Subject: Six-rotor camera aircraft

Hello,

We are a small specialist firm selling camera aircraft through hobby and film dealers. Customers ask for a ready-made six-rotor machine that carries an action camera on a stabilised two-axis mount. Please design one. We expect to sell 100 a year, mid-market: price matters, but not before a steady picture.

Dealers list this class at 750 mm between opposite motors, with 1,800 W of installed motor power on 14.8 V lithium packs. It should hover for 15 minutes on one charge with the camera on. Ready to fly, it should weigh under 4 kg, and carry another 300 g of the customer's equipment. It travels assembled in a van bay 1.2 m square and 400 mm high.

The camera measures 59 x 41 x 21 mm, has its own battery and a 23 mm lens barrel, and weighs 75 g, or 100 g with a filter. It must tilt from straight down to 20 degrees above level, and stay level while the aircraft rolls 30 degrees either way. Vibration must not show in the picture. Looking level ahead, the camera must not see the landing gear. On the ground it must stay 40 mm clear at any angle. Our dealers' other camera mounts fit a pair of 10 mm rails at 60 mm centres, so please use those.

It flies outdoors in dry weather and holds position and heading by satellite and compass. It should take landings at 0.5 m/s on hard ground and 3 g in manoeuvres, and anything standing up from it should survive a 20 N knock in handling.

Dealers do the repairs at an ordinary bench. After a motor is changed, the rotor must come back upright without a setting jig.

Regards

## Design

**What the rotors must lift**

Adding up the pieces gives about 3.4 kg ready to fly. The specification carries a rounder estimate of 3.0 kg; I size on the heavier figure. That is 33 N, or 5.5 N a rotor in hover. With the extra 300 g it is 36 N.

The 750 mm wheelbase puts neighbouring rotors 375 mm apart. A 15 inch propeller (381 mm) would overlap its neighbour, and a 14 inch one leaves only 19 mm. I take 13 x 6 inch: 330 mm, with 45 mm between discs.

Installed power of 1,800 W means six 300 W motors. A 3508 outrunner of 600 rpm/V gives 0.0159 N m an ampere. Hover needs under 0.1 N m against 0.22 N m rated. Full thrust, about 18 N at 7,400 rpm, needs 0.31 N m, which is 19.5 A. Direct drive suffices, without gears or brake.

**Fifteen minutes from one pack**

Hover takes 0.09 N m x 419 rad/s x 6 = 226 W at the shafts. At about two thirds efficiency that is 23 A. But that speed, 4,000 rpm, lifts only 6 x 18 N x (4,000 / 7,400)² = 31.6 N; 3.4 kg takes 25 A. Using 80% of an 8 Ah pack gives 0.8 x 8 / 25 h = 15.4 minutes; 6 Ah would give 11.5, or under 13 allowing for the lighter pack.

The XT30 plug of each arm is rated at 15 A, so the flight controller holds the pack to 90 A. I estimate 91 N of thrust there, 2.5 times the loaded weight. Each speed controller is limited to 19.5 A, behind a 25 A fuse. The battery plug is an EC8, good for 170 A; pulling it cuts every drive.

**Fixed arms between two plates**

Folding arms would pack smaller, but need six hinges and locks that must not work loose. The assembled aircraft spans 750 + 330 = 1,080 mm, which fits the van, so the arms are fixed.

Each arm is a 16 x 1 mm 6061 tube in two clamps 40 mm apart. At full thrust, 18 N x 270 mm outside the outer clamp gives 29 MPa and 1.3 mm of deflection. A 12 x 1 mm tube would save some 70 g an aircraft, but bend 3.2 mm. Carbon tube would be lighter still; the 4 kg limit doesn't call for it.

A 2 mm spring pin through each clamp and the tube's top wall sets the rotor's angle and radius. The same screws hold the motor plate and tighten the tip clamps, so without the pins a motor change would lose the setting.

The hub plates are 2.5 mm phenolic laminate, 20 mm apart. Laminate routs cleanly and insulates the power board between the plates.

**A camera ahead of its own landing gear**

Slung under the middle, the camera would look out between skids reaching 156 mm ahead of it. I hang it in front instead: its lens ends at 195 mm, 39 mm ahead of the skid caps. The battery moves back to balance it: 0.75 kg x 60 mm against 0.31 kg x about 155 mm.

The rails are 10 x 0.5 mm 7075 tube. They sit in silicone rings in four hangers, and the gimbal hangs on four rubber balls between two plates, so vibration meets rubber twice.

**Two small motors that carry almost nothing**

A geared servo would bring backlash into the picture. Both axes use a 2208 gimbal motor, driven directly, rated at 0.03 N m and 0.05 N m at peak. The camera's depth is centred on the pitch axis. About the roll axis its 75 g at 24.5 mm nearly balances the 41 g pitch motor at about 40 mm on the other side. I allow 0.003 N m of unbalance; a 25 g filter 18.5 mm ahead adds 0.0045 N m.

Travel is 45 degrees of roll each way, and from 90 degrees down to 30 up. Spring pins stop the unpowered camera just outside those limits, before its leads pull.

**Skids that spring before the tees touch**

Four separate legs would need four mounts. Two splayed legs, each ending in a tee on a 300 mm skid, need two, and the skid becomes the spring. The fall at 0.5 m/s carries 0.42 J, and over 4 mm of spring the weight adds 33 N x 4 mm = 0.13 J. A 10 x 0.5 mm skid, loaded by 65 N at its end, 131 mm from the tee, bends 4 mm. Four ends give 260 N and store 0.52 J; then the tees' flat soles touch and take the rest. The stress is 252 MPa, too near the yield of 6061, so the skids are 7075, and the legs are of the same alloy.

The legs set the gimbal's axes 114 mm above the floor. The camera's furthest corner swings at 59 mm, leaving 55 mm.

**A compass kept away from the current**

The satellite receiver and compass stand on an 80 mm mast, away from the power leads. Mast, sockets and nearby screws are non-magnetic. A 20 N knock at the puck's top bends the 4 mm rod at its lower socket by 20 N x 84 mm, or 267 MPa, so the 316 must be cold-drawn, to yield at 350 MPa or more (EN 10088-3, C700). I estimate the mast's natural frequency at 95 Hz, above the 69 Hz of hover; hard climbs pass through it, and if that upsets the compass, the rod must be thicker.

**Making a hundred a year**

No piece repays a hard mould.

- Hub plates are routed from 2.5 mm laminate, and tray, shelf and damper plates from 2 mm. Motor plates are laser-cut aluminium.
- The 24 tube clamps are milled. All are 6 mm thick, so a year's need is only 14 m of profile, too little for an extrusion die. Twenty-two are identical but for their colour.
- Leg mounts, tees and rail clamps are sintered nylon, which allows the 18 degree splay and closed sockets without tooling. Their bores are 0.2 mm wide of the tube, and a slit closes them.
- Propellers are routed beech, in both hands. Adapters and nuts are turned, left-handed on clockwise rotors so that drag tightens them.
- The dome is vacuum-formed ABS over one simple tool.

**Leads and plugs**

Two power leads and a signal lead run inside each arm and rise through a slot under the speed controller. The gimbal board's sockets have different pole counts for supply, motors, sensor and tilt, so only the two motor plugs can be exchanged. Their leads must be marked, as must those of the flight controller's nine identical servo plugs and of the six identical four-pole plugs on the flight controller, power board and gimbal board.

**Building and repairing it**

The arms are built complete, bolted to the top plate as a star and set on the lower plate. Legs, power board, tray and rails follow, then avionics, mast, gimbal, dome and propellers. The battery is plugged in last.

The gimbal slides off after two plugs are pulled and four screws are slackened from above. The power board lifts out through a hatch under the dome. Changing a motor also means soldering three leads, and changing an arm means opening the hub.

**Check against the brief**

- Wheelbase 750 mm: met. Van bay: met, 1,080 mm across the discs and 337 mm high.
- Under 4 kg: met by estimate, 3.4 kg; to be weighed.
- 15 minutes with the camera: not shown, as the 15.4 calculated rest on a guessed efficiency. A hover must be timed, and the pack enlarged if it falls short. With the extra 300 g it falls to about 13.5.
- Extra 300 g: met; the customer straps it under the tray's front, 75 mm ahead of the middle. That moves the centre of mass about 6 mm forward. So that it can't drop in flight, the tray has two slots there for a strap like the battery's. The strap is to come in the box, with 3 mm foam strips to lay on either side of the gimbal's tilt lead, which runs under the tray there and mustn't be pinched. Neither is in the parts list yet.
- 14.8 V and 1,800 W installed: met, though the 90 A limit allows about 1,330 W at once.
- Camera size and weight, and roll: met with the nose level, 45 each way.
- Tilt: missed in flight, though met with the nose level, 90 down and 30 up. Nose-up, as in braking, the camera can't hold straight down, and with the nose more than 10 degrees down it can't reach 20 up. The travel must reach past straight down and past 20 up by the pitch allowed in flight, and the stop pins must move out with it; whether cradle, leads and pins have room has to be worked out, as a motor screw stands in one pin's way.
- Landing gear out of a level picture: met. The front propellers do enter a lens that sees more than about 28 degrees above level; with the camera 20 degrees up, they stand 8 above the picture's middle. This stays open: the buyer must accept them in the picture, or the gimbal must move forward.
- Ground clearance 40 mm: met, 55 mm.
- Rails: met, 10 mm tubes at 60 mm centres.
- Steady picture, and position and heading hold: to be tested.
- Dry weather: met; nothing is sealed against rain.
- Landing at 0.5 m/s: not shown. With the extra 300 g it brings 0.46 + 0.15 = 0.61 J, and the skids store 0.52 J. The peak force as the tees stop the rest, or as one skid lands first, must be worked out against the lower plate's strength, then tested. At its lasting strength I estimate a 2 mm lower plate good for only 206 N of the 260 N. It is therefore 2.5 mm thick, for 206 N x (2.5 / 2)² = 322 N.
- 3 g: the battery's 22 N on the tray and the gimbal's 9 N on its rubber balls are to be tested. A 2 mm top plate would be the tightest flight part, at an estimated 22.9 N against one rotor's 18 N. That is 1.27 times, where aircraft practice asks 1.5, so it is 2.5 mm too, for 35.8 N; the extra thickness of the two plates weighs 36 g.
- 20 N knock: met by estimate if the aircraft stands free, to be tested. The mast holds; a tee, through which the knock reaches the ground, is estimated at only 19.5 N. But the skid caps bear no further than 154 mm behind the loaded aircraft's centre of mass, and the puck sits 327 mm up, so the aircraft tips at 36 N x 154 mm / 327 mm = 17 N. With its skids held down it can't tip, so the tee must be strengthened.
- Motor change at a bench, without a jig: met by the pins, with three leads to solder.
- Mid-market price: not costed.

The model that follows still has the shorter tilt travel and the weaker tee, which must be changed before release.

design.py (build123d, millimetres) builds the pieces and their assembly, and ends with product, the parts list, where each made piece names the folder of its shop programs. Its other words: bodies: what moves as one, the first standing still; joins: how the copies of a body hold; joints: a tree, each at 0 in the pose drawn; cables: drawn only; order: each copy with the way it comes from, and how far; show: about six seconds of the product at work; carries: the load of its use; yearly: how many are made in a year; spec: the ratings, loads, sizes and flows of such a product; drives: what moves each axis; tools: tool points with their payload; balances: it walks, flies, swims or balances. Part 1 of 3:

FILE: design.py
"""Camera hexacopter, 750 mm wheelbase, with a two-axis gimbal. The nose points to -y."""

import math
from functools import cache

from build123d import *


# Heights count from the plane of the arms' axes, which lies ARM_Z above the floor.
ARM_Z = 226
ARM_COUNT = 6
ROTOR_R = 375
M3_CLEAR = 3.4
PITCH = {2: 0.4, 2.5: 0.45, 3: 0.5, 6: 1}
LEAD = 0.3  # lead-in at bores and spigots
RUBBER_GRIP = 0.4  # by which caps and rings are smaller than their tubes
PRINT_PLAY, SLIT = 0.2, 2  # a sintered bore is so much wider than its tube, until its slit is drawn shut
FLAT_WASHER = (3.2, 7, 0.5)  # ISO 7089, wherever a head or nut bears on nylon
INSERT_D, INSERT_L, INSERT_HEAD = 4, 5, (5.5, 0.7)  # headed heat-set insert, M3
INSERT_SEAT = INSERT_HEAD[0] + 0.3  # the recess for a sunk head
PIN_D, PIN_WALL, PIN_CHAMFER, PIN_SLOT = 2, 0.4, 0.45, 0.24  # spring pins, ISO 8752

PLATE, HUB_PLATE = 2, 2.5  # the hub's two plates bear the landings and the rotors' pull
ARM_D, ARM_WALL, ARM_ROOT, ARM_L = 16, 1, 58, 350
WIRE_SLOT_R, WIRE_SLOT_L, WIRE_SLOT_W = 290, 22, 9  # the leads rise here, under the speed controller

# Tube clamps; their height counts from the tube's axis
CLAMP_W, CLAMP_H, CLAMP_T, CLAMP_CORNER, CLAMP_BOLTS, CLAMP_HOLE = 28, 10, 6, 0.8, 22, 3.2
CLAMP_BORE, CLAMP_SLIT = 16.05, 1.5  # one bolt draws the slit shut on the tube
CLAMP_PIN_L = 4  # a pin through clamp and tube wall sets each rotor upright and at its radius; the plate above keeps it in
ROOT_CLAMPS = (62, 102)
TIP_CLAMPS = (-25, 25)
CLAMP_PLACES = (*ROOT_CLAMPS, *[ROTOR_R + x for x in TIP_CLAMPS])
CUP_D, CUP_H, CUP_FLOOR = 8, 2.8, 1

# Hub
TOP_R, LOWER_APOTHEM, TAB_R, TAB_W = 100, 88, 107, 32
TOP_Z, LOWER_Z = CLAMP_H + HUB_PLATE, -CLAMP_H - HUB_PLATE  # outer faces
SPACER_R = 80
WINDOW = ((60, 3), (66, 4), (66, -4), (60, -3))  # centres of the corners
WINDOW_CORNER = 6
PLUG_WINDOW_R, PLUG_WINDOW = 43, (22, 16)
HATCH_R = 42  # the power board lifts out through the top plate
GROMMET_HOLE = 30  # with its grommet drawn out, it passes the power sensor, which is soldered to that board's leads

# Dome
DOME_WALL, DOME_RIM_R, DOME_FOOT_R, DOME_LIP = 1.5, 103.5, 94.5, 3.2
RECESS_R, RECESS_EDGE_Z, RECESS_FLOOR_R, RECESS_FLOOR_Z = 47, 53.5, 42.5, 39
BOSS_R, BOSS_FOOT_R, BOSS_EDGE_Z, BOSS_TOP_Z = 28.5, 29.5, 52, 55.5
RING_R, RING_BORE_R, RING_H = 101, 85, 4  # cemented under the rim
DOME_SCREW_R, DOME_SCREW_ANGLES = 90, (30, 150, 210, 330)
DOME_FLANGE_Z = TOP_Z + RING_H + DOME_WALL

# Rotor motor 3508 and its plate
MOTOR_D, MOTOR_H, MOTOR_BASE_H, MOTOR_SHAFT = 41, 27, 5, 4
MOTOR_STATOR, MOTOR_STACK, MOTOR_AIR_GAP = 35, 8, 0.4
MOTOR_CROSS, MOTOR_CROSS_TURN = (25, 19), 45  # standard 19 x 25 M3 motor face
MOTOR_BEARINGS = (1, 17)
MOTOR_VENT_R, MOTOR_VENT_D = 14, 7  # cooling air comes in through plate and base
BELL_VENT, BELL_VENT_CORNER = ((13.2, 2.2), (16.3, 3.5)), 1.5  # centres of the corners on one side
SEAM = 0.4  # the groove where two parts of a bought case meet
MOTOR_PLATE_R, MOTOR_PLATE_L, MOTOR_PLATE_W = 24.5, 60, 31

# Propeller 13 x 6, adapter and nut
ADAPTER_D, ADAPTER_H, ADAPTER_SCREW_R, ADAPTER_HOLE, ADAPTER_CBORE = 21, 6, 7, 2.7, (4.8, 3)
PILOT_L, PILOT_REAM, PILOT_DRILL = 2.5, 3, 3.6
STUD_D, STUD_L, STUD_THREAD, STUD_CHAMFER = 6, 26, 12, 0.7
SERRATIONS, SERRATION_DEPTH, SERRATION_R = (36, 60, 84), 0.4, 6.8  # between each two screws
PROP_D, PROP_HUB_H, PROP_BORE = 330, 13, 6.1
# radius; trailing and leading edge; underside and top at the trailing edge, the same at the leading edge; crown of the back
BLADE = [
    (0, -11, 11, -1.5, 14.5, -1.5, 14.5, 0.5),
    (10, -10.3, 10.8, -1.5, 12, 0.5, 14.5, 1.5),
    (20, -9.5, 11, -1, 5.5, 6.5, 13, 2.2),
    (32, -10, 12, 0.2, 1.8, 10.2, 12, 2.6),
    (50, -12, 13, 0.3, 1.5, 10.8, 12, 2.4),
    (75, -12.5, 13, 2.2, 3.3, 10.8, 11.9, 2.2),
    (100, -11.5, 12, 4.5, 5.5, 10.8, 11.8, 1.9),
    (130, -9, 9, 6.9, 7.9, 10.5, 11.5, 1.4),
    (155, -6, 5.5, 8.4, 9.4, 10.3, 11.3, 1),
    (PROP_D / 2, -3, 2.5, 9.3, 10.3, 10.2, 11.2, 0.5),
]
BLADE_STATIONS = 33
WASHER_D, WASHER_TOP_D, WASHER_H, WASHER_STEP, WASHER_BEVEL, WASHER_BORE = 18, 15.5, 3.5, 2, 0.5, 6.2
NUT_D, NUT_H, NUT_TIP_R, NUT_FLANK_R = 14, 21, 3.5, 40
NUT_THREAD, NUT_DRILL, TOMMY_D, TOMMY_Z = 11, 13, 2.5, 16.5
TOMMY_SPOT_D, TOMMY_SPOT_Y = 3.5, -3.4  # a spot face, on which the tommy hole's drill starts square
BLADE_ANGLES = (91, -29.5, 19.5, 92, -27.5, 32)
SENSES = (1, -1, 1, -1, 1, -1)  # 1: anticlockwise from above
MOTOR_Z = CLAMP_H + PLATE
ADAPTER_Z = MOTOR_Z + MOTOR_H
PROP_Z = ADAPTER_Z + ADAPTER_H
NUT_Z = PROP_Z + PROP_HUB_H + WASHER_H

# Speed controller: sections of its wrap as (along the arm, half width, underside, top)
ESC_R = 312
ESC_WRAP = ((-30, 8, 6, 11.5), (-24, 11, 0, 12), (24, 11, 0, 12), (31, 8.5, 2, 10))
ESC_CORNER, ESC_SKIN = 5, 0.5
BINDING_X, BINDING_W, BINDING_T, ADHESIVE = 4, 38, 0.5, 0.03

# Landing gear
LEG_D, LEG_WALL, LEG_L, LEG_SPLAY, LEG_FOOT = 16, 0.5, 185, 18, 7
SKID_D, SKID_WALL, SKID_L, SKID_X = 10, 0.5, 300, 150
SKID_CAP_D, SKID_CAP_L, SKID_CAP_DEPTH = 22, 20, 14
SKID_Z = SKID_CAP_D / 2 - ARM_Z
SOCKET_D, SOCKET_MOUTH, MOUNT_FLANGE, MOUNT_WEB = 22, 153, 5, 8
MOUNT_LOBE, MOUNT_LOBE_R, MOUNT_BOSS = (110, -23), 6.5, (9, 7.5)
PINCH_OFFSET, PINCH_PLACES, PINCH_W, SLIT_END = -13.5, (158, 177), 12, 202  # the slit runs on past the leg's end
TEE_D, TEE_H, TEE_SLEEVE_D, TEE_L, TEE_WEB = 21, 35, 17, 38, 7.6
SKID_TRAVEL = 4  # the skids spring so far before the tees' flat soles touch the ground and save them from bending
TEE_BOLTS = [(y, z) for y in (-14, 14) for z in (11.5, 29)]

# Rails: the usual 10 mm tubes at 60 mm centres
RAIL_D, RAIL_WALL, RAIL_L, RAIL_X, RAIL_Z, RAIL_FRONT = 10, 0.5, 280, 30, -26, -186
HANGER_Y, HANGER_W, HANGER_T, HANGER_EYE_R, HANGER_HOLE, HANGER_SCREWS = 78, 24, 6, 9.5, 14, 15
HANGER_THREAD, HANGER_DRILL, RING_FLANGE = 5.5, 7, 2
RAIL_CLAMP_R, RAIL_CLAMP_W, RAIL_CLAMP_FOOT, RAIL_CLAMP_HEEL, RAIL_CLAMP_BOLT = 7.5, 9, 10, 4, 10
RAIL_CLAMP_EAR, RAIL_CLAMP_PEGS = 7.5, (-2, 4)
GIMBAL_CLAMP_EAR, GIMBAL_CLAMP_TOE, GIMBAL_CLAMP_SCREW = 5, 5.5, 17.5
PEG_D, PEG_H, PEG_HOLE = 3, 1.5, 3.3  # pegs under the clamps locate them on their plates
STOP_Y = HANGER_Y - HANGER_T / 2 - RING_FLANGE - RAIL_CLAMP_W / 2 - 0.5  # clamps here keep the rails from sliding in their rings
DECK_Z = RAIL_Z - RAIL_CLAMP_FOOT  # top of the tray and of the upper damper plate

# Battery tray
TRAY_W, TRAY_NOSE_W, TRAY_WAIST, TRAY_FRONT, TRAY_REAR = 108, 98, 92, -115, 141
TRAY_CLAMP_YS = (-104, -STOP_Y, STOP_Y)
TRAY_WINDOWS = ((-42, 30), (-5, 22), (45, 22))  # place and length
BATTERY, BATTERY_Y = (69, 166, 35), 60
PAD = (60, 36, 3)
STRAP_YS, STRAP_W, STRAP_T = (20, 93), 20, 1.2
LOAD_STRAP = (20, -75)  # slots between the rails, for a strap round the customer's equipment
BATTERY_Z = DECK_Z - PLATE - PAD[2] - BATTERY[2] / 2

# Gimbal
DAMPER_Y, DAMPER_SPREAD, DAMPER_GAP, DAMPER_HOLE, DAMPER_D, LOBE_R = -165, (62, 58), 13, 8, 17, 10.5
GIMBAL_CLAMP_Y, DAMPER_WAIST = 15, 42
SPRUNG_Z = DECK_Z - PLATE - DAMPER_GAP  # top of the lower damper plate
GIMBAL_Z, PITCH_Y, ROLL_FACE_Y, PITCH_FACE_X = -112, -177, -117, 29
CAMERA_TILT = 20
GIMBAL_MOTOR_D, GIMBAL_CASE_H, GIMBAL_MOTOR_H, GIMBAL_SHAFT, GIMBAL_SHAFT_L, SHAFT_FLAT = 30, 15, 23, 4, 19, 1.6
GIMBAL_CROSS = (16, 19)  # standard 16 x 19 M3 motor face
GIMBAL_BEARINGS = (1, 12)
FLANGE_T, SHAFT_CLEAR = 3, 5
DROP_H = SPRUNG_Z - PLATE - GIMBAL_Z
DROP_NECK, DROP_HEAD, DROP_SCREWS = 18, (26, 13, 8), 16
ROLL_BAR_H, ROLL_BAR_X, ROLL_BACK, ROLL_HUB_X, ROLL_BLEND, ROLL_SINK = 10, 20, (41, 53), -8, 4, 6
CAMERA, CAMERA_X, LENS, LENS_D, LENS_L = (59, 21, 41), -24.5, (-10, 6), 23, 8
LENS_BARREL = (14, 2.5)  # in the camera's front
CRADLE_T, CRADLE_LEFT, CRADLE_CHEEK, CRADLE_HUB, CRADLE_HUB_X = 3, -31, (5.2, 9), 12, 18
POST, POST_Z, POST_FRONT, POST_THREAD, POST_DRILL = (9, 6), 23.7, -6, 7, 8.5
LENS_RING_D, LENS_RING_BORE, LENS_RING_T, LENS_CLAMP_GAP = 30, 24, 2.5, 0.4
PITCH_SET_X = 13.5
ROLL_RANGE, TILT_RANGE = (-45, 45), (-30, 90)  # the controller's limits; tilt counts down from level
# Stop pins catch the unpowered camera a little outside those limits, before its leads pull
STOP_PIN_L, ROLL_STOP_R, ROLL_STOP_DEPTH, DROP_TAIL = 16, 17.5, 9.5, 19  # this one meets the drop bracket's neck and tail
TILT_STOP_R, TILT_STOP_ANGLES = 12.5, (-69, 129)  # these meet the cradle's hub

# Satellite receiver and mast
MAST_AT, MAST_D, MAST_L = (28, 116), 4, 80
MAST_FLAT_W, MAST_FLAT_DEPTH = 4, 0.4  # a flat under each set screw points the compass ahead
MAST_FLANGE, MAST_COLLAR, MAST_NECK = (23, 4), (10, 10), (7, 14)  # diameter, and height of its end
MAST_BORE, MAST_CHAMFER, MAST_SCREWS, MAST_SET_Z = 4.1, 0.5, 16, 7
MAST_TOP_Z = TOP_Z + 2 * MAST_FLANGE[1] + MAST_L
MAST_FLATS = (MAST_SET_Z - MAST_FLANGE[1], MAST_L - MAST_SET_Z + MAST_FLANGE[1])
PUCK_D, PUCK_H, PUCK_SEAM_Z, PUCK_THREAD = 51, 10, 3.5, 5.5

# Boards and avionics
BOARD_T, TAPE = 1.6, (18, 14, 1)
POWER_APOTHEM, POWER_HOLE_R, POWER_HOLE_ANGLES, POWER_SPACER = 37, 35, (30, 150, 270), 5
POWER_Z = -CLAMP_H + POWER_SPACER
SHELF_POST, SHELF_CORNER = 15, 5  # the flight controller's shelf stands on the power board's studs
SHELF_Z = POWER_Z + BOARD_T + SHELF_POST
POWER_OUTLET_R, POWER_OUTLET_ANGLES = 38, (90, 210)  # avionics, gimbal
VOLTS, BATTERY_PADS, BATTERY_HOLE = 14.8, 11, 4.4
GIMBAL_BOARD, GIMBAL_BOARD_HOLES, GIMBAL_SPACER, GIMBAL_SOCKET_INSET = 44, 38, 3, 0.5
GH_POLES = {"Small": 4, "Phase": 3, "Sensor": 5, "Tilt": 6}  # each kind of lead has its own count, so that it fits no other socket of the gimbal board
GIMBAL_SOCKETS = {"supply": ("Small", 180, 0), "tilt": ("Tilt", 0, 0), "roll": ("Phase", 90, 6), "pitch": ("Phase", 90, -6), "sensor": ("Sensor", 270, 6)}  # kind, side, and place along it
XT30, XT30_NOSE = (10, 8, 5.2), (8.8, 6, 4)  # AMASS XT30: width, length, height
XT30_REACH, XT30_PITCH, XT30_HOLE = 13, 5, 1.9  # the board socket's pins, behind its mouth
GH, GH_MOUTH, GH_PITCH = (8.25, 4, 4.25), (6, 3, 2.8), 1.25  # JST GH, four poles
SERVO, PLUG_GRIP = (2.6, 14, 8), 0.04
CONTROLLER, SERVO_DEPTH = (33, 46, 18), 6
SERVO_Z = SHELF_Z + PLATE + TAPE[2] + CONTROLLER[2] / 2
SIDE_PORTS, REAR_PORT_X, TILT_PORT_X, DATA_PORT_XS = (-12, 0, 12), 11, 3.5, (0, 5.5, -5.5)
MODULE, MODULE_R, AERIAL_L = (30, 20, 9), 59, 31
SENSOR_MODULE, SENSOR_CORNER, SENSOR_Y = (28, 36, 14), 5, 124
EC8, EC8_NOSE, EC8_PITCH, EC8_KEY = (28, 18, 14), (11, 14), 13, 1  # EC8 housing: width, length, height; a barrel's diameter and length; the flat that keys one barrel
IMU, IMU_X = (18, 8, 16), -5
LAMP, LAMP_AT, LAMP_LENS = (22, 22, 10), (-30, 129), (7, 4)  # on the tray's tail, where the pilot sees it; the lens's diameter and length
SMALL_TIE, LARGE_TIE = (2.5, 1, (5, 4.7, 3.6)), (3.6, 1.2, (6.4, 6.2, 4.6))  # the strap's width and thickness, and the head
MAST_TIE_ZS, BRACKET_TIE_Z, PUCK_LEAD, GIMBAL_LEAD = (77, 33.5), -76, 2.5, 2

UP = (Align.CENTER, Align.CENTER, Align.MIN)
DOWN = (Align.CENTER, Align.CENTER, Align.MAX)
BETWEEN_ARMS = [30 + 60 * k for k in range(ARM_COUNT)]
SIDES = (-1, 1)
MAST_HOLES = [(MAST_AT[0] + s * MAST_SCREWS / 2, MAST_AT[1]) for s in SIDES]


def polar(r, angle):
    return r * math.cos(math.radians(angle)), r * math.sin(math.radians(angle))


def cross(spacings, turn=0):
    """The four holes of a motor's face."""
    return [polar(spacings[k % 2] / 2, turn + 90 * k) for k in range(4)]


def belt(*circles):
    """The face inside a belt round circles (x, y, r), which are listed anticlockwise."""
    runs = []
    for (x0, y0, r0), (x1, y1, r1) in zip(circles, circles[1:] + circles[:1]):
        runs.append(math.atan2(y1 - y0, x1 - x0) - math.acos((r0 - r1) / math.hypot(x1 - x0, y1 - y0)))
    on = lambda c, a: (c[0] + c[2] * math.cos(a), c[1] + c[2] * math.sin(a))
    edges = []
    for k, circle in enumerate(circles):
        before, after = runs[k - 1], runs[k]
        edges.append(Edge.make_three_point_arc(on(circle, before), on(circle, before + (after - before) % math.tau / 2), on(circle, after)))
        edges.append(Edge.make_line(on(circle, after), on(circles[(k + 1) % len(circles)], after)))
    return Face(Wire(edges))


def corners(sketch, least=10):
    """The vertices at which an outline turns by more than a few degrees."""
    found = []
    for vertex in sketch.vertices():
        ways = [e.tangent_at(0 if (e @ 0 - Vector(vertex)).length < 1e-4 else 1) for e in sketch.edges() if not e.is_closed and min((e @ t - Vector(vertex)).length for t in (0, 1)) < 1e-4]
        if len(ways) == 2 and least < ways[0].get_angle(ways[1]) < 180 - least:
            found.append(vertex)
    return found


def blind_hole(d, depth, drill, drilled):
    """What a blind hole takes away from z = 0 downward: drilled, then reamed or tapped to d."""
    with BuildPart() as hole:
        with BuildSketch(Plane.XZ):
            Polygon((0, 0), (0, -drilled - drill / 2 * math.tan(math.radians(20))), (drill / 2, -drilled), (drill / 2, -depth), (d / 2, -depth), (d / 2, 0), align=None)
        revolve(axis=Axis.Z)
    return hole.part


def blind_tapped(d, thread, drilled):
    return blind_hole(d, thread, d - PITCH[d], drilled)


def tube(d, wall, length):
    with BuildPart() as part:
        with BuildSketch():
            Circle(d / 2)
            Circle(d / 2 - wall, mode=Mode.SUBTRACT)
        extrude(amount=length)
    return part.part


# ---- Hub


def mast_tab():
    """Both plates have it, and two spacers between them take the mast's bending"""
    return belt((-4, 78, 10), (44, 80, 10), (*MAST_AT, MAST_FLANGE[0] / 2 + 2))


def make_top_plate():
    with BuildPart() as plate:
        with BuildSketch() as outline:
            Circle(TOP_R)
            with PolarLocations(TAB_R - 10, ARM_COUNT):
                Rectangle(20, TAB_W)
            add(mast_tab())
            fillet(corners(outline), 3)
            with PolarLocations(PLUG_WINDOW_R, ARM_COUNT):
                RectangleRounded(*PLUG_WINDOW, 7, mode=Mode.SUBTRACT)
            Circle(HATCH_R, mode=Mode.SUBTRACT)
            fillet(corners(outline), 2)
            with PolarLocations(sum(ROOT_CLAMPS) / 2, ARM_COUNT):
                SlotOverall(22, 10, mode=Mode.SUBTRACT)
            for angle in BETWEEN_ARMS:
                if angle not in (30, 150):  # the regulator and the receiver lie there
                    add(belt(*[(x, y, WINDOW_CORNER) for x, y in reversed(WINDOW)]).rotate(Axis.Z, angle), mode=Mode.SUBTRACT)
        extrude(amount=HUB_PLATE)
        with PolarLocations(0, ARM_COUNT), Locations(*[(r, s * CLAMP_BOLTS / 2) for r in ROOT_CLAMPS for s in SIDES]):
            Hole(CLAMP_HOLE / 2)
        with Locations(*[polar(SPACER_R, a) for a in BETWEEN_ARMS], *[polar(DOME_SCREW_R, a) for a in DOME_SCREW_ANGLES], *MAST_HOLES):
            Hole(M3_CLEAR / 2)
    return plate.part


def make_lower_plate():
    with BuildPart() as plate:
        with BuildSketch() as outline:
            RegularPolygon(LOWER_APOTHEM, ARM_COUNT, major_radius=False)
            with PolarLocations(TAB_R - 15, ARM_COUNT):
                Rectangle(30, TAB_W)
            add(mast_tab())
            with Locations(*[polar(DOME_SCREW_R + 1, a) for a in DOME_SCREW_ANGLES]):
                Circle(5.5, mode=Mode.SUBTRACT)  # lets a driver up to the dome's screws
            fillet(corners(outline), 3)
            for angle in BETWEEN_ARMS:
                add(belt(*[(x, y, WINDOW_CORNER) for x, y in reversed(WINDOW)]).rotate(Axis.Z, angle), mode=Mode.SUBTRACT)
            Circle(GROMMET_HOLE / 2, mode=Mode.SUBTRACT)
        extrude(amount=HUB_PLATE)
        with PolarLocations(0, ARM_COUNT), Locations(*[(r, s * CLAMP_BOLTS / 2) for r in ROOT_CLAMPS for s in SIDES]):
            Hole(M3_CLEAR / 2)
        with Locations(*[polar(SPACER_R, a) for a in BETWEEN_ARMS], *[polar(POWER_HOLE_R, a) for a in POWER_HOLE_ANGLES], *MAST_HOLES):
            Hole(M3_CLEAR / 2)
        with GridLocations(2 * RAIL_X, 2 * HANGER_Y, 2, 2), GridLocations(HANGER_SCREWS, 0, 2, 1):
            Hole(M3_CLEAR / 2)
    return plate.part


def tube_clamp(lower_hole):
    """The tube runs along x through the origin, and the slit opens toward +y."""
    with BuildPart() as clamp:
        with BuildSketch(Plane.YZ):
            RectangleRounded(CLAMP_W, 2 * CLAMP_H, CLAMP_CORNER)
            Circle(CLAMP_BORE / 2, mode=Mode.SUBTRACT)
        extrude(amount=CLAMP_T / 2, both=True)
        chamfer(clamp.edges().filter_by(GeomType.CIRCLE).group_by(SortBy.RADIUS)[-1], LEAD)
        Box(CLAMP_T, CLAMP_W, CLAMP_SLIT, align=(Align.CENTER, Align.MIN, Align.CENTER), mode=Mode.SUBTRACT)
        with GridLocations(0, CLAMP_BOLTS, 1, 2):
            Hole(lower_hole / 2)
            Cylinder(CLAMP_HOLE / 2, CLAMP_H, align=UP, mode=Mode.SUBTRACT)
        Cylinder(PIN_D / 2, CLAMP_H, align=UP, mode=Mode.SUBTRACT)
    return clamp.part


def make_tapped_clamp():
    """Tapped M3 below the slit, so that its two screws alone hold it to a plate."""
    return tube_clamp(3)


def make_side_root_clamp():
    """Its screws pass through it into the leg mount."""
    return tube_clamp(CLAMP_HOLE)


def dome_section(inset, bottom):
    """Half of the dome's section down to a height; inset by the wall, it is the room inside."""
    crown = lambda r, sag: (r * r + sag * sag) / (2 * sag)
    rise = RECESS_EDGE_Z - DOME_FLANGE_Z
    below = (DOME_FOOT_R**2 - RECESS_R**2 - rise**2) / (2 * rise)  # the shoulder is part of a sphere
    draft = math.tan(math.radians(5))
    with BuildSketch() as section:
        with BuildLine():
            RadiusArc((-BOSS_R, BOSS_EDGE_Z), (BOSS_R, BOSS_EDGE_Z), crown(BOSS_R, BOSS_TOP_Z - BOSS_EDGE_Z))
            for s in SIDES:
                Polyline((s * BOSS_R, BOSS_EDGE_Z), (s * BOSS_FOOT_R, RECESS_FLOOR_Z), (s * RECESS_FLOOR_R, RECESS_FLOOR_Z), (s * RECESS_R, RECESS_EDGE_Z))
                RadiusArc((s * RECESS_R, RECESS_EDGE_Z), (s * DOME_FOOT_R, DOME_FLANGE_Z), s * math.hypot(DOME_FOOT_R, below))
                Polyline((s * DOME_FOOT_R, DOME_FLANGE_Z), (s * DOME_RIM_R, DOME_FLANGE_Z), (s * (DOME_RIM_R + 40 * draft), DOME_FLANGE_Z - 40))
            Line(*[(s * (DOME_RIM_R + 40 * draft), DOME_FLANGE_Z - 40) for s in SIDES])
        make_face()
        for r, radius in ((BOSS_R, 3.5), (BOSS_FOOT_R, 2), (RECESS_FLOOR_R, 2), (RECESS_R, 2.5), (DOME_FOOT_R, 2), (DOME_RIM_R, 2.5)):
            fillet(section.vertices().filter_by(lambda v: abs(abs(v.X) - r) < 1e-4), radius)
        if inset:
            offset(amount=-inset)
        with Locations((0, bottom)):
            Rectangle(2 * DOME_RIM_R, 2 * BOSS_TOP_Z, align=Align.MIN, mode=Mode.INTERSECT)
    return Plane.XZ * section.sketch


def make_dome():
    rim = DOME_FLANGE_Z - DOME_LIP
    with BuildPart() as dome:
        revolve(dome_section(0, rim), Axis.Z)
        revolve(dome_section(DOME_WALL, rim - 1), Axis.Z, mode=Mode.SUBTRACT)
    return dome.part


def make_dome_ring():
    with BuildPart() as ring:
        with BuildSketch():
            Circle(RING_R)
            RegularPolygon(ROOT_CLAMPS[1] - 3.5, ARM_COUNT, major_radius=False, rotation=30, mode=Mode.INTERSECT)  # the flats clear the outer clamp bolts' heads
            Circle(RING_BORE_R, mode=Mode.SUBTRACT)
        extrude(amount=RING_H)
        with Locations(*[polar(DOME_SCREW_R, a) for a in DOME_SCREW_ANGLES]):
            Hole(2)  # for M3 heat-set inserts
    return ring.part


def make_controller_shelf():
    posts = [polar(POWER_HOLE_R, a) for a in POWER_HOLE_ANGLES]
    with BuildPart() as shelf:
        extrude(belt(*[(x, y, SHELF_CORNER) for x, y in posts]), PLATE)
        with Locations(*posts):
            Hole(M3_CLEAR / 2)
    return shelf.part


def make_power_board():
    with BuildPart() as board:
        with BuildSketch() as outline:
            RegularPolygon(POWER_APOTHEM, ARM_COUNT, major_radius=False, rotation=30)
            RegularPolygon(POWER_OUTLET_R + 2, ARM_COUNT, major_radius=False, mode=Mode.INTERSECT)
        extrude(amount=BOARD_T)
        with Locations(*[polar(POWER_HOLE_R, a) for a in POWER_HOLE_ANGLES]):
            Hole(1.6)
        with GridLocations(BATTERY_PADS, 0, 2, 1):
            Hole(BATTERY_HOLE / 2)
        with PolarLocations(POWER_APOTHEM - XT30_REACH, ARM_COUNT), GridLocations(0, XT30_PITCH, 1, 2):
            Hole(XT30_HOLE / 2)
    return board.part


# ---- Arms and rotors


def make_arm():
    with BuildPart() as arm:
        with BuildSketch(Plane.YZ):
            Circle(ARM_D / 2)
            Circle(ARM_D / 2 - ARM_WALL, mode=Mode.SUBTRACT)
        extrude(amount=ARM_L)
        with BuildSketch():
            with Locations((WIRE_SLOT_R - ARM_ROOT, 0)):
                SlotOverall(WIRE_SLOT_L, WIRE_SLOT_W)
            with Locations(*[(r - ARM_ROOT, 0) for r in CLAMP_PLACES]):
                Circle(PIN_D / 2)
        extrude(amount=ARM_D, mode=Mode.SUBTRACT)
    return arm.part


def make_motor_plate():
    with BuildPart() as plate:
        with BuildSketch() as outline:
            Circle(MOTOR_PLATE_R)
            Rectangle(MOTOR_PLATE_L, MOTOR_PLATE_W)
            fillet(corners(outline), 4)
            Circle(4.5, mode=Mode.SUBTRACT)  # under the shaft's end
            with PolarLocations(MOTOR_VENT_R, 4):
                Circle(MOTOR_VENT_D / 2, mode=Mode.SUBTRACT)
        extrude(amount=PLATE)
        with Locations(*[(x, s * CLAMP_BOLTS / 2) for x in TIP_CLAMPS for s in SIDES], *cross(MOTOR_CROSS, MOTOR_CROSS_TURN)):
            Hole(CLAMP_HOLE / 2)
    return plate.part


def wound_stator(d, stack, bore, z):
    """Twelve teeth with their coils, the stack's middle at z."""
    with BuildPart() as stator:
        with BuildSketch(Plane.XY.offset(z)):
            Circle(d / 2)
            Circle(d / 2 - 1, mode=Mode.SUBTRACT)
            with PolarLocations(d / 2, 12, 15):
                Rectangle(4, d / 20, mode=Mode.SUBTRACT)
            with PolarLocations(d / 4 - 0.25, 12):
                Rectangle(d / 2 - 0.5, d / 15)
            Circle(d * 0.27)
            Circle(bore / 2, mode=Mode.SUBTRACT)
        extrude(amount=stack / 2, both=True)
        with BuildSketch(Plane.XY.offset(z)):
            with PolarLocations(d * 0.37, 12):
                Rectangle(d * 0.16, d * 0.135)
        extrude(amount=stack / 2 + d / 16, both=True)
    return stator.part


def magnet_ring(bore, outside, z0, z1):
    """A steel ring lined with fourteen magnets."""
    with BuildPart() as ring:
        with BuildSketch(Plane.XY.offset(z0)):
            Circle(outside / 2)
            Circle(bore / 2, mode=Mode.SUBTRACT)
            with PolarLocations(bore / 2, 14):
                Rectangle((outside - bore) * 0.6, bore / 24, mode=Mode.SUBTRACT)
        extrude(amount=z1 - z0)
    return ring.part


def ball_bearing(bore, outside, width):
    with BuildPart() as bearing:
        Cylinder(outside / 2, width, align=UP)
        Hole(bore / 2)
        with Locations((0, 0, 0), (0, 0, width)):
            add(tube(outside - 1.4, (outside - bore) / 2 - 1.4, 0.6).moved(Pos(0, 0, -0.3)), mode=Mode.SUBTRACT)  # the shields lie below the rings' faces
    return bearing.part


def make_motor_base():
    with BuildPart() as base:
        Cylinder(MOTOR_D / 2, MOTOR_BASE_H, align=UP)
        chamfer(base.edges().group_by(Axis.Z)[0], 1.5)
        Cylinder(6, MOTOR_BEARINGS[1] + 4, align=UP)
        Hole(3.8)
        Cylinder(4.5, MOTOR_BEARINGS[0] + 4, align=UP, mode=Mode.SUBTRACT)
        with Locations((0, 0, MOTOR_BEARINGS[1])):
            Cylinder(4.5, 4, align=UP, mode=Mode.SUBTRACT)
        with Locations(*cross(MOTOR_CROSS, MOTOR_CROSS_TURN)):
            Hole(1.5)
        with PolarLocations(MOTOR_VENT_R, 4):
            Hole(MOTOR_VENT_D / 2)
    return base.part


def make_motor_stator():
    return wound_stator(MOTOR_STATOR, MOTOR_STACK, 12, 13.5)


def make_motor_bearing():
    return ball_bearing(MOTOR_SHAFT, 9, 4)


def make_motor_bell():
    shoulder, seat = MOTOR_H - 7, MOTOR_BEARINGS[1] + 4
    with BuildPart() as bell:
        with BuildSketch(Plane.XZ):
            Polygon((0, seat), (2.7, seat), (2.7, MOTOR_H - 4.5), (13, MOTOR_H - 4.5), (18.5, shoulder), (MOTOR_D / 2, shoulder), (MOTOR_D / 2, shoulder + 1.5), (18.5, shoulder + 3), (ADAPTER_D / 2 + 0.5, MOTOR_H), (0, MOTOR_H), align=None)
        revolve(axis=Axis.Z)
        with BuildSketch():
            with PolarLocations(0, 8, 22.5):
                add(belt(*[(x, -s * y, BELL_VENT_CORNER) for s in (1, -1) for x, y in BELL_VENT[::s]]))
        extrude(amount=MOTOR_H, mode=Mode.SUBTRACT)  # vents between the spokes
        with PolarLocations(ADAPTER_SCREW_R, 3):
            Hole(1.25)
        add(magnet_ring(MOTOR_STATOR + 2 * MOTOR_AIR_GAP, MOTOR_D, MOTOR_BASE_H + 1, shoulder))
        with Locations((0, 0, shoulder)):
            add(sleeve(MOTOR_D - 2 * SEAM, MOTOR_D + 1, SEAM), mode=Mode.SUBTRACT)  # between the steel ring and its cap
        with Locations((0, 0, 0.2)):
            Cylinder(MOTOR_SHAFT / 2 - 0.01, MOTOR_H + PILOT_L - 0.2, align=UP)
        chamfer(bell.edges().group_by(Axis.Z)[-1], LEAD)
        with Locations((0, 0, MOTOR_BEARINGS[0])):
            Cylinder(3.2, 0.6, align=DOWN)  # circlip under the lower bearing
    return bell.part


def make_prop_adapter():
    with BuildPart() as adapter:
        Cylinder(ADAPTER_D / 2, ADAPTER_H, align=UP)
        Cylinder(STUD_D / 2, ADAPTER_H + STUD_L, align=UP)
        chamfer(adapter.edges().group_by(Axis.Z)[-1], STUD_CHAMFER)
        chamfer(adapter.edges().filter_by(GeomType.CIRCLE).group_by(SortBy.RADIUS)[-1], LEAD)
        add(blind_hole(MOTOR_SHAFT, PILOT_REAM, MOTOR_SHAFT - 0.2, PILOT_DRILL), rotation=(180, 0, 0), mode=Mode.SUBTRACT)  # pilots on the motor's shaft
        with Locations((0, 0, ADAPTER_H)), PolarLocations(ADAPTER_SCREW_R, 3):
            CounterBoreHole(ADAPTER_HOLE / 2, ADAPTER_CBORE[0] / 2, ADAPTER_CBORE[1], ADAPTER_H)
        with BuildSketch(*[Rot(0, 0, 120 * k + a) * Plane.YZ.offset(SERRATION_R).location for k in range(3) for a in SERRATIONS]):
            Polygon((0, ADAPTER_H - SERRATION_DEPTH), (1, ADAPTER_H - SERRATION_DEPTH + 1), (-1, ADAPTER_H - SERRATION_DEPTH + 1), align=None)
        extrude(amount=ADAPTER_D / 2, mode=Mode.SUBTRACT)  # the wood beds into these grooves
    return adapter.part


def make_left_hand_adapter():
    """For the clockwise rotors: its thread is left-handed, so that the propeller's drag tightens the nut"""
    with BuildPart() as adapter:
        add(mirror(make_prop_adapter(), Plane.XZ, mode=Mode.PRIVATE))
    return adapter.part


def blade_row(r):
    """The blade's numbers at a radius, on smooth curves through the table that never overshoot it."""
    rates = [[(v - u) / (b[0] - a[0]) for u, v in zip(a, b)] for a, b in zip(BLADE, BLADE[1:])]
    slopes = [[1] + [0] * 7, *([2 * p * q / (p + q) if p * q > 0 else 0 for p, q in zip(a, b)] for a, b in zip(rates, rates[1:])), rates[-1]]
    k = max(i for i in range(len(BLADE) - 1) if BLADE[i][0] <= r)
    h = BLADE[k + 1][0] - BLADE[k][0]
    t = (r - BLADE[k][0]) / h
    return [(1 + 2 * t) * (1 - t) ** 2 * a + t * (1 - t) ** 2 * h * p + t * t * (3 - 2 * t) * b + t * t * (t - 1) * h * q for a, b, p, q in zip(BLADE[k], BLADE[k + 1], slopes[k], slopes[k + 1])]


def blade_section(x):
    """A flat-faced aerofoil, thickest a third of the chord behind its leading edge."""
    _, trail, lead, trail_low, trail_high, lead_low, lead_high, crown = blade_row(abs(x))
    side, forward = (-1 if x < 0 else 1), min(abs(x) / 20, 1) * 0.17
    back = [Vector(x, side * (trail + (lead - trail) * (t + forward * 4 * t * (1 - t))), trail_high + (lead_high - trail_high) * (t + forward * 4 * t * (1 - t)) + crown * 4 * t * (1 - t)) for t in (0, 0.25, 0.5, 0.75, 1)][::side]
    first, last = [Vector(x, side * trail, trail_low), Vector(x, side * lead, lead_low)][::side]
    return Wire([Edge.make_spline(back, parameters=[0, 1, 2, 3, 4]), Edge.make_line(back[-1], last), Edge.make_line(last, first), Edge.make_line(first, back[0])])


@cache
def make_propeller():
    """Turns anticlockwise, seen from above."""
    with BuildPart() as prop:
        add(Solid.make_loft([blade_section(PROP_D / 2 * k / BLADE_STATIONS) for k in range(-BLADE_STATIONS, BLADE_STATIONS + 1)]))
        Box(2 * PROP_D, PROP_D, PROP_HUB_H, align=UP, mode=Mode.INTERSECT)  # the plank's faces remain as the hub's seats
        Hole(PROP_BORE / 2)
    return prop.part


def make_pusher_propeller():
    with BuildPart() as prop:
        add(mirror(make_propeller(), Plane.XZ, mode=Mode.PRIVATE))
    return prop.part


def make_prop_washer():
    with BuildPart() as washer:
        for d, height in ((WASHER_D, WASHER_STEP), (WASHER_TOP_D, WASHER_H)):
            Cylinder(d / 2, height, align=UP)
            chamfer(washer.edges().group_by(Axis.Z)[-1], WASHER_BEVEL)
        Hole(WASHER_BORE / 2)
    return washer.part


def nut_flank_end():
    """Where the bullet's flank runs into its round tip."""
    centre = Vector(NUT_D / 2 - NUT_FLANK_R, 0)
    rise = math.sqrt((NUT_FLANK_R - NUT_TIP_R) ** 2 - centre.X**2)
    start = NUT_H - NUT_TIP_R - rise
    end = Vector(0, NUT_H - NUT_TIP_R) + Vector(-centre.X, rise).normalized() * NUT_TIP_R
    return start, end.X, end.Y


def make_bullet_nut():
    start, r, z = nut_flank_end()
    with BuildPart() as nut:
        with BuildSketch(Plane.XZ):
            with BuildLine():
                Polyline((0, NUT_H), (0, 0), (NUT_D / 2 - LEAD, 0), (NUT_D / 2, LEAD), (NUT_D / 2, start))
                RadiusArc((NUT_D / 2, start), (r, z), -NUT_FLANK_R)
                RadiusArc((r, z), (0, NUT_H), -NUT_TIP_R)
            make_face()
        revolve(axis=Axis.Z)
        add(blind_tapped(STUD_D, NUT_THREAD, NUT_DRILL), rotation=(180, 0, 0), mode=Mode.SUBTRACT)
        with Locations((0, 0, TOMMY_Z)):
            Cylinder(TOMMY_D / 2, NUT_D, rotation=(90, 0, 0), mode=Mode.SUBTRACT)
        with Locations(Pos(0, TOMMY_SPOT_Y, TOMMY_Z) * Rot(90, 0, 0)):
            Cylinder(TOMMY_SPOT_D / 2, NUT_D / 2, align=UP, mode=Mode.SUBTRACT)
    return nut.part


def make_left_hand_bullet_nut():
    with BuildPart() as nut:
        add(mirror(make_bullet_nut(), Plane.YZ, mode=Mode.PRIVATE))
    return nut.part


def make_cup_washer():
    with BuildPart() as cup:
        Cylinder(CUP_D / 2, CUP_H, align=UP)
        chamfer(cup.edges().group_by(Axis.Z)[-1], 0.6)
        with Locations((0, 0, CUP_H)):
            CounterBoreHole(1.6, 2.9, CUP_H - CUP_FLOOR)
    return cup.part


def tube_cap(bore, outside, depth, length, edge):
    """A rubber cap; the tube's end lies at z = 0 and the tube below it."""
    with BuildPart() as cap:
        with Locations((0, 0, -depth)):
            Cylinder(outside / 2, length, align=UP)
        fillet(cap.edges().group_by(Axis.Z)[-1], edge)
        fillet(cap.edges().group_by(Axis.Z)[0], (outside - bore) / 4)
        Cylinder(bore / 2, depth, align=DOWN, mode=Mode.SUBTRACT)
    return cap.part


def make_arm_cap():
    return tube_cap(ARM_D - RUBBER_GRIP, ARM_D + 3, 4.6, 6.6, 2)


def make_controller_wrap():
    with BuildPart() as wrap:
        for skin, mode in ((0, Mode.ADD), (ESC_SKIN, Mode.SUBTRACT)):
            for x, half, low, high in ESC_WRAP:
                with BuildSketch(Plane.YZ.offset(x)):
                    with Locations((0, (low + high) / 2)):
                        RectangleRounded(2 * (half - skin), high - low - 2 * skin, (high - low) * ESC_CORNER / 12 - skin)
            loft(ruled=True, mode=mode)
        with Locations((-22, 0, 1)):
            Box(22, WIRE_SLOT_W + 1, 8, mode=Mode.SUBTRACT)  # the leads come in from below
    return wrap.part


def make_controller_board():
    """Inside the wrap: board, six power switches, processor, heat spreader and capacitor"""
    with BuildPart() as board:
        with Locations((3, 0, 4)):
            Box(42, 19, BOARD_T, align=UP)
        with Locations((6, 0, 4 + BOARD_T)):
            with GridLocations(8, 9, 3, 2):
                Box(6, 5, 1.5, align=UP)
            with Locations((0, 0, 1.5)):
                Box(26, 12, 4.4, align=UP)
        with Locations((8, 0, ESC_SKIN)):
            Box(9, 9, 4 - ESC_SKIN, align=UP)
        with Locations((-13, 0, 8.3)):
            Cylinder(2.9, 14, rotation=(90, 0, 0))
    return board.part


def make_binding():
    """Tape wound round arm and speed controller."""
    half, high = ESC_WRAP[1][1] - ESC_CORNER, ARM_D / 2 + ESC_WRAP[1][3]
    round_it = lambda t: belt((0, 0, ARM_D / 2 + t), (half, ARM_D / 2 + ESC_CORNER, ESC_CORNER + t), (half, high - ESC_CORNER, ESC_CORNER + t), (-half, high - ESC_CORNER, ESC_CORNER + t), (-half, ARM_D / 2 + ESC_CORNER, ESC_CORNER + t))
    with BuildPart() as binding:
        with BuildSketch(Plane.YZ):
            add(round_it(BINDING_T))
            add(round_it(ADHESIVE), mode=Mode.SUBTRACT)
        extrude(amount=BINDING_W / 2, both=True)
    return binding.part


# ---- Landing gear

LEG = Pos(SKID_X, 0, SKID_Z) * Rot(0, -LEG_SPLAY, 0)  # the right leg: z runs up it from the skid's axis


def make_leg():
    return tube(LEG_D, LEG_WALL, LEG_L)


def make_skid():
    return tube(SKID_D, SKID_WALL, SKID_L)


def make_skid_cap():
    return tube_cap(SKID_D - RUBBER_GRIP, SKID_CAP_D, SKID_CAP_DEPTH, SKID_CAP_L, 8)


def make_leg_mount():
    """Hangs on a side arm's clamp bolts: by nuts on the inner two, which a landing pulls, and by inserts on the outer two, over the socket.

    The inner clamp is tapped and the inserts' heads bear on the lower plate, so the arm's grip doesn't pass through the nylon."""
    on_leg = lambda x, z: ((p := (LEG * Pos(x, 0, z)).position).X, p.Z)
    inner, under, bore = ROOT_CLAMPS[0] - 5, LOWER_Z - MOUNT_FLANGE, LEG_D + PRINT_PLAY
    nuts, inserts = [[(r, s * CLAMP_BOLTS / 2, LOWER_Z) for s in SIDES] for r in ROOT_CLAMPS]
    with BuildPart() as mount:
        with BuildSketch(Plane.XZ) as web:
            Polygon((inner, under), (inner, under - 14), on_leg(PINCH_OFFSET - 5, SOCKET_MOUTH), on_leg(0, SOCKET_MOUTH), on_leg(0, 175), on_leg(SOCKET_D / 2, 175), (MOUNT_LOBE[0], MOUNT_LOBE[1] - 5), (TAB_R, under), align=None)
            fillet(web.vertices().sort_by(Axis.Y)[0], 4)
        extrude(amount=MOUNT_WEB / 2, both=True)
        with Locations(LEG * Pos(0, 0, SOCKET_MOUTH)):
            Cylinder(SOCKET_D / 2, 62, align=UP)
        split(bisect_by=Plane.XY.offset(under), keep=Keep.BOTTOM)
        with BuildSketch(Plane.XY.offset(under)):
            with Locations(((inner + TAB_R) / 2, 0)):
                RectangleRounded(TAB_R - inner, TAB_W, 4)
        extrude(amount=MOUNT_FLANGE)
        with Locations(*inserts):
            Cylinder(MOUNT_BOSS[0] / 2, MOUNT_BOSS[1], align=DOWN)
        with BuildSketch(Plane.XZ):
            with Locations(MOUNT_LOBE):
                Circle(MOUNT_LOBE_R)
            with Locations(*[on_leg(PINCH_OFFSET, z) for z in PINCH_PLACES]):
                Circle(4.2)
        extrude(amount=PINCH_W / 2, both=True)
        with BuildSketch(Plane.XZ):
            with Locations(MOUNT_LOBE, *[on_leg(PINCH_OFFSET, z) for z in PINCH_PLACES]):
                Circle(M3_CLEAR / 2)
        extrude(amount=PINCH_W, both=True, mode=Mode.SUBTRACT)
        with Locations(LEG * Pos(0, 0, SOCKET_MOUTH)):
            Cylinder(bore / 2, LEG_FOOT + LEG_L - SOCKET_MOUTH, align=UP, mode=Mode.SUBTRACT)
            Cone(bore / 2 + 0.8, bore / 2, 0.8, align=UP, mode=Mode.SUBTRACT)
        with Locations(LEG * Pos(0, 0, SLIT_END)):
            Box(60, SLIT, 60, align=(Align.MAX, Align.CENTER, Align.MAX), mode=Mode.SUBTRACT)
        with Locations(*nuts):
            Hole(M3_CLEAR / 2, MOUNT_FLANGE)
        with Locations(*inserts):
            CounterBoreHole(INSERT_D / 2, INSERT_SEAT / 2, INSERT_HEAD[1], MOUNT_BOSS[1])
    return mount.part


def make_tee():
    """Slit from its top down to the skid; four bolts draw it shut on leg and skid."""
    skid, leg = (SKID_D + PRINT_PLAY) / 2, (LEG_D + PRINT_PLAY) / 2
    with BuildPart() as tee:
        with BuildSketch(Plane.XZ):
            Polygon((0, 0), (TEE_SLEEVE_D / 2 - 1, 0), (TEE_D / 2, LEG_FOOT), (TEE_D / 2, TEE_H - 1), (TEE_D / 2 - 1, TEE_H), (0, TEE_H), align=None)
        revolve(axis=Axis.Z)
        Cylinder(TEE_SLEEVE_D / 2, TEE_L, rotation=(90, 0, 0))
        with BuildSketch(Plane.YZ) as web:
            Rectangle(TEE_L - 1, TEE_H - 1.5, align=(Align.CENTER, Align.MIN))
            fillet(web.vertices().group_by(Axis.Y)[-1], 4.5)
        extrude(amount=TEE_WEB / 2, both=True)
        with Locations(Rot(0, LEG_SPLAY, 0) * Pos(0, 0, SKID_TRAVEL - SKID_CAP_D / 2)):
            Box(TEE_D, 2 * TEE_L, TEE_SLEEVE_D, align=DOWN, mode=Mode.SUBTRACT)
        Cylinder(skid, 2 * TEE_L, rotation=(90, 0, 0), mode=Mode.SUBTRACT)
        with Locations(*[Pos(0, s * TEE_L / 2, 0) * Rot(-90 * s, 0, 0) for s in SIDES]):
            Cone(skid, skid + 0.5, 0.5, align=DOWN, mode=Mode.SUBTRACT)
        with Locations((0, 0, LEG_FOOT)):
            Cylinder(leg, TEE_H, align=UP, mode=Mode.SUBTRACT)
        with Locations((0, 0, TEE_H)):
            Cone(leg, leg + 0.5, 0.5, align=DOWN, mode=Mode.SUBTRACT)
        with BuildSketch(Plane.YZ):
            with Locations(*TEE_BOLTS):
                Circle(M3_CLEAR / 2)
        extrude(amount=TEE_D, both=True, mode=Mode.SUBTRACT)
        Box(SLIT, 2 * TEE_L, TEE_H, align=UP, mode=Mode.SUBTRACT)
    return tee.part


# ---- Rails and battery


def make_rail():
    return tube(RAIL_D, RAIL_WALL, RAIL_L)


def make_rail_hanger():
    """The rail runs along y through the origin."""
    top = LOWER_Z - RAIL_Z
    with BuildPart() as hanger:
        with BuildSketch(Plane.XZ):
            add(belt((0, 0, HANGER_EYE_R), (HANGER_W / 2 - 1, top - 1, 1), (1 - HANGER_W / 2, top - 1, 1)))
            Circle(HANGER_HOLE / 2, mode=Mode.SUBTRACT)
        extrude(amount=HANGER_T / 2, both=True)
        with Locations(*[(s * HANGER_SCREWS / 2, 0, top) for s in SIDES]):
            add(blind_tapped(3, HANGER_THREAD, HANGER_DRILL), mode=Mode.SUBTRACT)
    return hanger.part


def grommet(hole, panel, bore, outside, flange):
    with BuildPart() as ring:
        with Locations((0, 0, flange / 2), (0, 0, -panel - flange / 2)):
            Cylinder(outside / 2, flange)
        fillet(ring.edges().filter_by(GeomType.CIRCLE), 0.8)
        Cylinder(hole / 2, panel, align=DOWN)
        Hole(bore / 2)
    return ring.part


def make_rail_grommet():
    return grommet(HANGER_HOLE, HANGER_T, RAIL_D - RUBBER_GRIP, 16, RING_FLANGE)


def make_hub_grommet():
    return grommet(GROMMET_HOLE, HUB_PLATE, 24, 37, 2.2)


def slit_clamp(ear, pegs, toe=None):
    """The rail runs along y through the origin, and the slit opens toward +x. toe: where a screw beyond the ear holds the foot."""
    bore = (RAIL_D + PRINT_PLAY) / 2
    with BuildPart() as clamp:
        with BuildSketch(Plane.XZ) as profile:
            Circle(RAIL_CLAMP_R)
            with Locations((-RAIL_CLAMP_HEEL, -RAIL_CLAMP_FOOT)):
                Rectangle(RAIL_CLAMP_HEEL, RAIL_CLAMP_FOOT, align=Align.MIN)
            with Locations((0, -RAIL_CLAMP_FOOT)):
                Rectangle(RAIL_CLAMP_BOLT + RAIL_CLAMP_W / 2, RAIL_CLAMP_FOOT + ear, align=Align.MIN)
                fillet(profile.vertices().group_by(Axis.X)[-1].sort_by(Axis.Y)[-1], 0.8)
                if toe:
                    Rectangle(toe + RAIL_CLAMP_W / 2, GIMBAL_CLAMP_TOE, align=Align.MIN)
            Circle(bore, mode=Mode.SUBTRACT)
        extrude(amount=RAIL_CLAMP_W / 2, both=True)
        chamfer(clamp.edges().filter_by(GeomType.CIRCLE).filter_by(lambda e: abs(e.radius - bore) < 1e-4), 0.5)
        with Locations((RAIL_CLAMP_BOLT, 0, 0)):
            Box(2 * RAIL_CLAMP_BOLT, 2 * RAIL_CLAMP_W, SLIT, mode=Mode.SUBTRACT)
            Hole(M3_CLEAR / 2)
        with Locations(*[(x, 0, -RAIL_CLAMP_FOOT) for x in pegs]):
            Cylinder(PEG_D / 2, PEG_H, align=DOWN)
        chamfer(clamp.edges().group_by(Axis.Z)[0], LEAD)
    return clamp.part


def make_rail_clamp():
    """One bolt from under the tray, beside the battery, holds it and draws the slit shut by an insert in the ear."""
    with BuildPart() as clamp:
        add(slit_clamp(RAIL_CLAMP_EAR, RAIL_CLAMP_PEGS))
        with Locations((RAIL_CLAMP_BOLT, 0, 0)):
            Cylinder(INSERT_D / 2, RAIL_CLAMP_EAR, align=UP, mode=Mode.SUBTRACT)
    return clamp.part

def make_gimbal_clamp():
    """A screw in its toe holds it on the damper plate; its pinch screw is driven from above, with the gimbal on the rails."""
    with BuildPart() as clamp:
        add(slit_clamp(GIMBAL_CLAMP_EAR, RAIL_CLAMP_PEGS[-1:], GIMBAL_CLAMP_SCREW))
        with Locations(Pos(RAIL_CLAMP_BOLT, 0, -RAIL_CLAMP_FOOT) * Rot(180, 0, 0)):
            CounterBoreHole(INSERT_D / 2, INSERT_SEAT / 2, INSERT_HEAD[1], RAIL_CLAMP_FOOT)
        with Locations((GIMBAL_CLAMP_SCREW, 0, 0)):
            Hole(INSERT_D / 2)
    return clamp.part


def make_battery_tray():
    with BuildPart() as tray:
        with BuildSketch() as outline:
            right = [(TRAY_NOSE_W / 2, TRAY_FRONT), (TRAY_W / 2, -56), (TRAY_WAIST / 2, -30), (TRAY_WAIST / 2, TRAY_REAR)]
            Polygon(*right, *[(-x, y) for x, y in reversed(right)], align=None)
            fillet(outline.vertices(), 6)
            with Locations(*[(s * (BATTERY[0] / 2 + 2), y) for s in SIDES for y in STRAP_YS]):
                SlotOverall(STRAP_W + 5, 4, rotation=90, mode=Mode.SUBTRACT)
            with Locations(*[(s * (SENSOR_MODULE[0] / 2 + 2), SENSOR_Y) for s in SIDES]):
                SlotOverall(9, 4, rotation=90, mode=Mode.SUBTRACT)  # for the power sensor's tie
            with Locations(*[(s * LOAD_STRAP[0], LOAD_STRAP[1]) for s in SIDES]):
                SlotOverall(STRAP_W + 5, 4, rotation=90, mode=Mode.SUBTRACT)
            for y, length in TRAY_WINDOWS:
                with Locations((0, y)):
                    RectangleRounded(44, length, 6, mode=Mode.SUBTRACT)
        extrude(amount=PLATE)
        with Locations(*[(s * (RAIL_X + RAIL_CLAMP_BOLT), y) for s in SIDES for y in TRAY_CLAMP_YS]):
            Hole(M3_CLEAR / 2)
        with Locations(*[(s * (RAIL_X + x), y) for s in SIDES for x in RAIL_CLAMP_PEGS for y in TRAY_CLAMP_YS]):
            Hole(PEG_HOLE / 2)
    return tray.part


def make_battery_pad():
    with BuildPart() as pad:
        with BuildSketch():
            RectangleRounded(PAD[0], PAD[1], 5)
        extrude(amount=PAD[2])
    return pad.part


def make_battery():
    with BuildPart() as pack:
        Box(*BATTERY)
        fillet(pack.edges(), 4)
    return pack.part


def make_battery_strap():
    half, low, high = BATTERY[0] / 2, 4 - BATTERY[2] / 2, DECK_Z - BATTERY_Z - 0.1
    loop = lambda t: belt((4 - half, low, 4 + t), (half - 4, low, 4 + t), (half - 0.1, high, 0.1 + t), (0.1 - half, high, 0.1 + t))
    with BuildPart() as strap:
        with BuildSketch(Plane.XZ):
            add(loop(STRAP_T))
            add(loop(0), mode=Mode.SUBTRACT)
        extrude(amount=STRAP_W / 2, both=True)
        with Locations((0, 0, -BATTERY[2] / 2 - STRAP_T / 2)):
            Box(45, STRAP_W, 2 * STRAP_T, align=DOWN)  # the lapped hook-and-loop end
    return strap.part


# ---- Gimbal


def damper_plate(tail):
    x, y = DAMPER_SPREAD[0] / 2, DAMPER_SPREAD[1] / 2
    with BuildSketch() as outline:
        for s in SIDES:
            add(belt((-x, -s * y, LOBE_R), (x, s * y, LOBE_R)))
        Rectangle(DAMPER_WAIST, DAMPER_SPREAD[1] + 4)
        Rectangle(DROP_HEAD[0] + 2, tail, align=(Align.CENTER, Align.MIN))
        fillet(corners(outline), 2.5)
        with GridLocations(*DAMPER_SPREAD, 2, 2):
            Circle(DAMPER_HOLE / 2, mode=Mode.SUBTRACT)
    return outline.sketch


def make_upper_damper_plate():
    with BuildPart() as plate:
        extrude(damper_plate(TRAY_FRONT - DAMPER_Y - 3), PLATE)
        for x, d in ((GIMBAL_CLAMP_SCREW, M3_CLEAR), (RAIL_CLAMP_PEGS[-1], PEG_HOLE)):
            with GridLocations(2 * (RAIL_X - x), 2 * GIMBAL_CLAMP_Y, 2, 2):
                Hole(d / 2)
    return plate.part


def make_lower_damper_plate():
    face = ROLL_FACE_Y - DAMPER_Y
    with BuildPart() as plate:
        extrude(damper_plate(face + 1), PLATE)
        with GridLocations(GIMBAL_BOARD_HOLES, GIMBAL_BOARD_HOLES, 2, 2):
            Hole(1.1)
        with Locations(*[(s * DROP_SCREWS / 2, face - DROP_HEAD[1] / 2) for s in SIDES]):
            Hole(M3_CLEAR / 2)
        Hole(10)
    return plate.part


def make_damper():
    """The lower plate's top lies at z = 0."""
    neck, lip = DAMPER_HOLE / 2, DAMPER_HOLE / 2 + 2
    with BuildPart() as ball:
        with BuildSketch(Plane.XZ):
            with BuildLine():
                for z, s in ((0, -1), (DAMPER_GAP, 1)):
                    Polyline((lip, z), (neck, z), (neck, z + s * PLATE), (lip, z + s * PLATE), (lip, z + s * (PLATE + 1.2)), (neck - 1.3, z + s * (PLATE + 1.2)), (neck - 1.3, z - s * 1.3), (lip - 0.7, z - s * 1.3))
                ThreePointArc((lip, 0), (DAMPER_D / 2, DAMPER_GAP / 2), (lip, DAMPER_GAP))
                ThreePointArc((lip - 0.7, 1.3), (DAMPER_D / 2 - 1.3, DAMPER_GAP / 2), (lip - 0.7, DAMPER_GAP - 1.3))
            make_face()
        revolve(axis=Axis.Z)
    return ball.part


def make_gimbal_board():
    with BuildPart() as board:
        with BuildSketch():
            RectangleRounded(GIMBAL_BOARD, GIMBAL_BOARD, 3)
        extrude(amount=BOARD_T)
        with GridLocations(GIMBAL_BOARD_HOLES, GIMBAL_BOARD_HOLES, 2, 2):
            Hole(1.1)
    return board.part


def make_drop_bracket():
    """The roll axis runs along y through the origin, and the motor lies against y = 0."""
    with BuildPart() as bracket:
        with BuildSketch(Plane.XZ) as outline:
            Circle(GIMBAL_MOTOR_D / 2)
            Rectangle(DROP_NECK, DROP_H, align=(Align.CENTER, Align.MIN))
            RectangleRounded(DROP_NECK, 2 * DROP_TAIL, 2)
            with Locations((0, DROP_H)):
                Rectangle(DROP_HEAD[0], DROP_HEAD[2] + 4, align=(Align.CENTER, Align.MAX))
            fillet([v for v in corners(outline) if abs(abs(v.X) - DROP_NECK / 2) < 1e-4], 3.5)
            with Locations((0, DROP_H / 2 + 2)):
                SlotOverall(26, 8, rotation=90, mode=Mode.SUBTRACT)
            Circle(SHAFT_CLEAR / 2, mode=Mode.SUBTRACT)
            with Locations(*cross(GIMBAL_CROSS)):
                Circle(CLAMP_HOLE / 2, mode=Mode.SUBTRACT)
        extrude(amount=FLANGE_T)
        with Locations((0, -DROP_HEAD[1] / 2, DROP_H)):
            Box(*DROP_HEAD, align=DOWN)
            with GridLocations(DROP_SCREWS, 0, 2, 1):
                Hole(1.5, DROP_HEAD[2])
    return bracket.part


def make_roll_arm():
    """The origin is where the roll and pitch axes cross."""
    back = sum(ROLL_BACK) / 2
    with BuildPart() as arm:
        with BuildSketch() as plan:
            Polygon((ROLL_BAR_X, 0), (PITCH_FACE_X, 0), (PITCH_FACE_X, ROLL_BACK[1]), (ROLL_HUB_X, ROLL_BACK[1]), (ROLL_HUB_X, ROLL_BACK[0]), (ROLL_BAR_X, ROLL_BACK[0]), align=None)
            fillet(plan.vertices().sort_by_distance((ROLL_BAR_X, ROLL_BACK[0], 0))[0], ROLL_BLEND)
        extrude(amount=ROLL_BAR_H / 2, both=True)
        with BuildSketch(Plane.YZ.offset(ROLL_BAR_X)):
            Circle(ROLL_BAR_H / 2)
        extrude(amount=PITCH_FACE_X - ROLL_BAR_X)
        with BuildSketch(Plane.YZ.offset(PITCH_FACE_X)) as flange:
            Circle(GIMBAL_MOTOR_D / 2)
            Rectangle(ROLL_BACK[0], ROLL_BAR_H, align=(Align.MIN, Align.CENTER))
            fillet([v for v in corners(flange) if v.X < GIMBAL_MOTOR_D / 2], 7)
        extrude(amount=-FLANGE_T)
        with BuildSketch(Plane.YZ.offset(PITCH_FACE_X)):
            Circle(SHAFT_CLEAR / 2)
            with Locations(*cross(GIMBAL_CROSS)):
                Circle(CLAMP_HOLE / 2)
            with Locations(*[polar(TILT_STOP_R, a) for a in TILT_STOP_ANGLES]):
                Circle(PIN_D / 2)
        extrude(amount=ROLL_BAR_X - PITCH_FACE_X, mode=Mode.SUBTRACT)
        with BuildSketch(Plane.YZ.offset(ROLL_BAR_X)):
            with Locations(cross(GIMBAL_CROSS)[0]):
                Circle(ROLL_SINK / 2)  # sinks the rear motor screw
        extrude(amount=PITCH_FACE_X - FLANGE_T - ROLL_BAR_X, mode=Mode.SUBTRACT)
        with Locations((0, back, 0)):
            Cylinder(GIMBAL_SHAFT / 2, ROLL_BACK[1] - ROLL_BACK[0], rotation=(90, 0, 0), mode=Mode.SUBTRACT)
        with Locations((ROLL_HUB_X / 2, back, 0)):
            Cylinder(1.5, -ROLL_HUB_X, rotation=(0, 90, 0), mode=Mode.SUBTRACT)  # M3 set screw
        with Locations(Pos(ROLL_STOP_R, ROLL_BACK[1], 0) * Rot(-90, 0, 0)):
            Cylinder(PIN_D / 2, ROLL_STOP_DEPTH, align=DOWN, mode=Mode.SUBTRACT)
    return arm.part
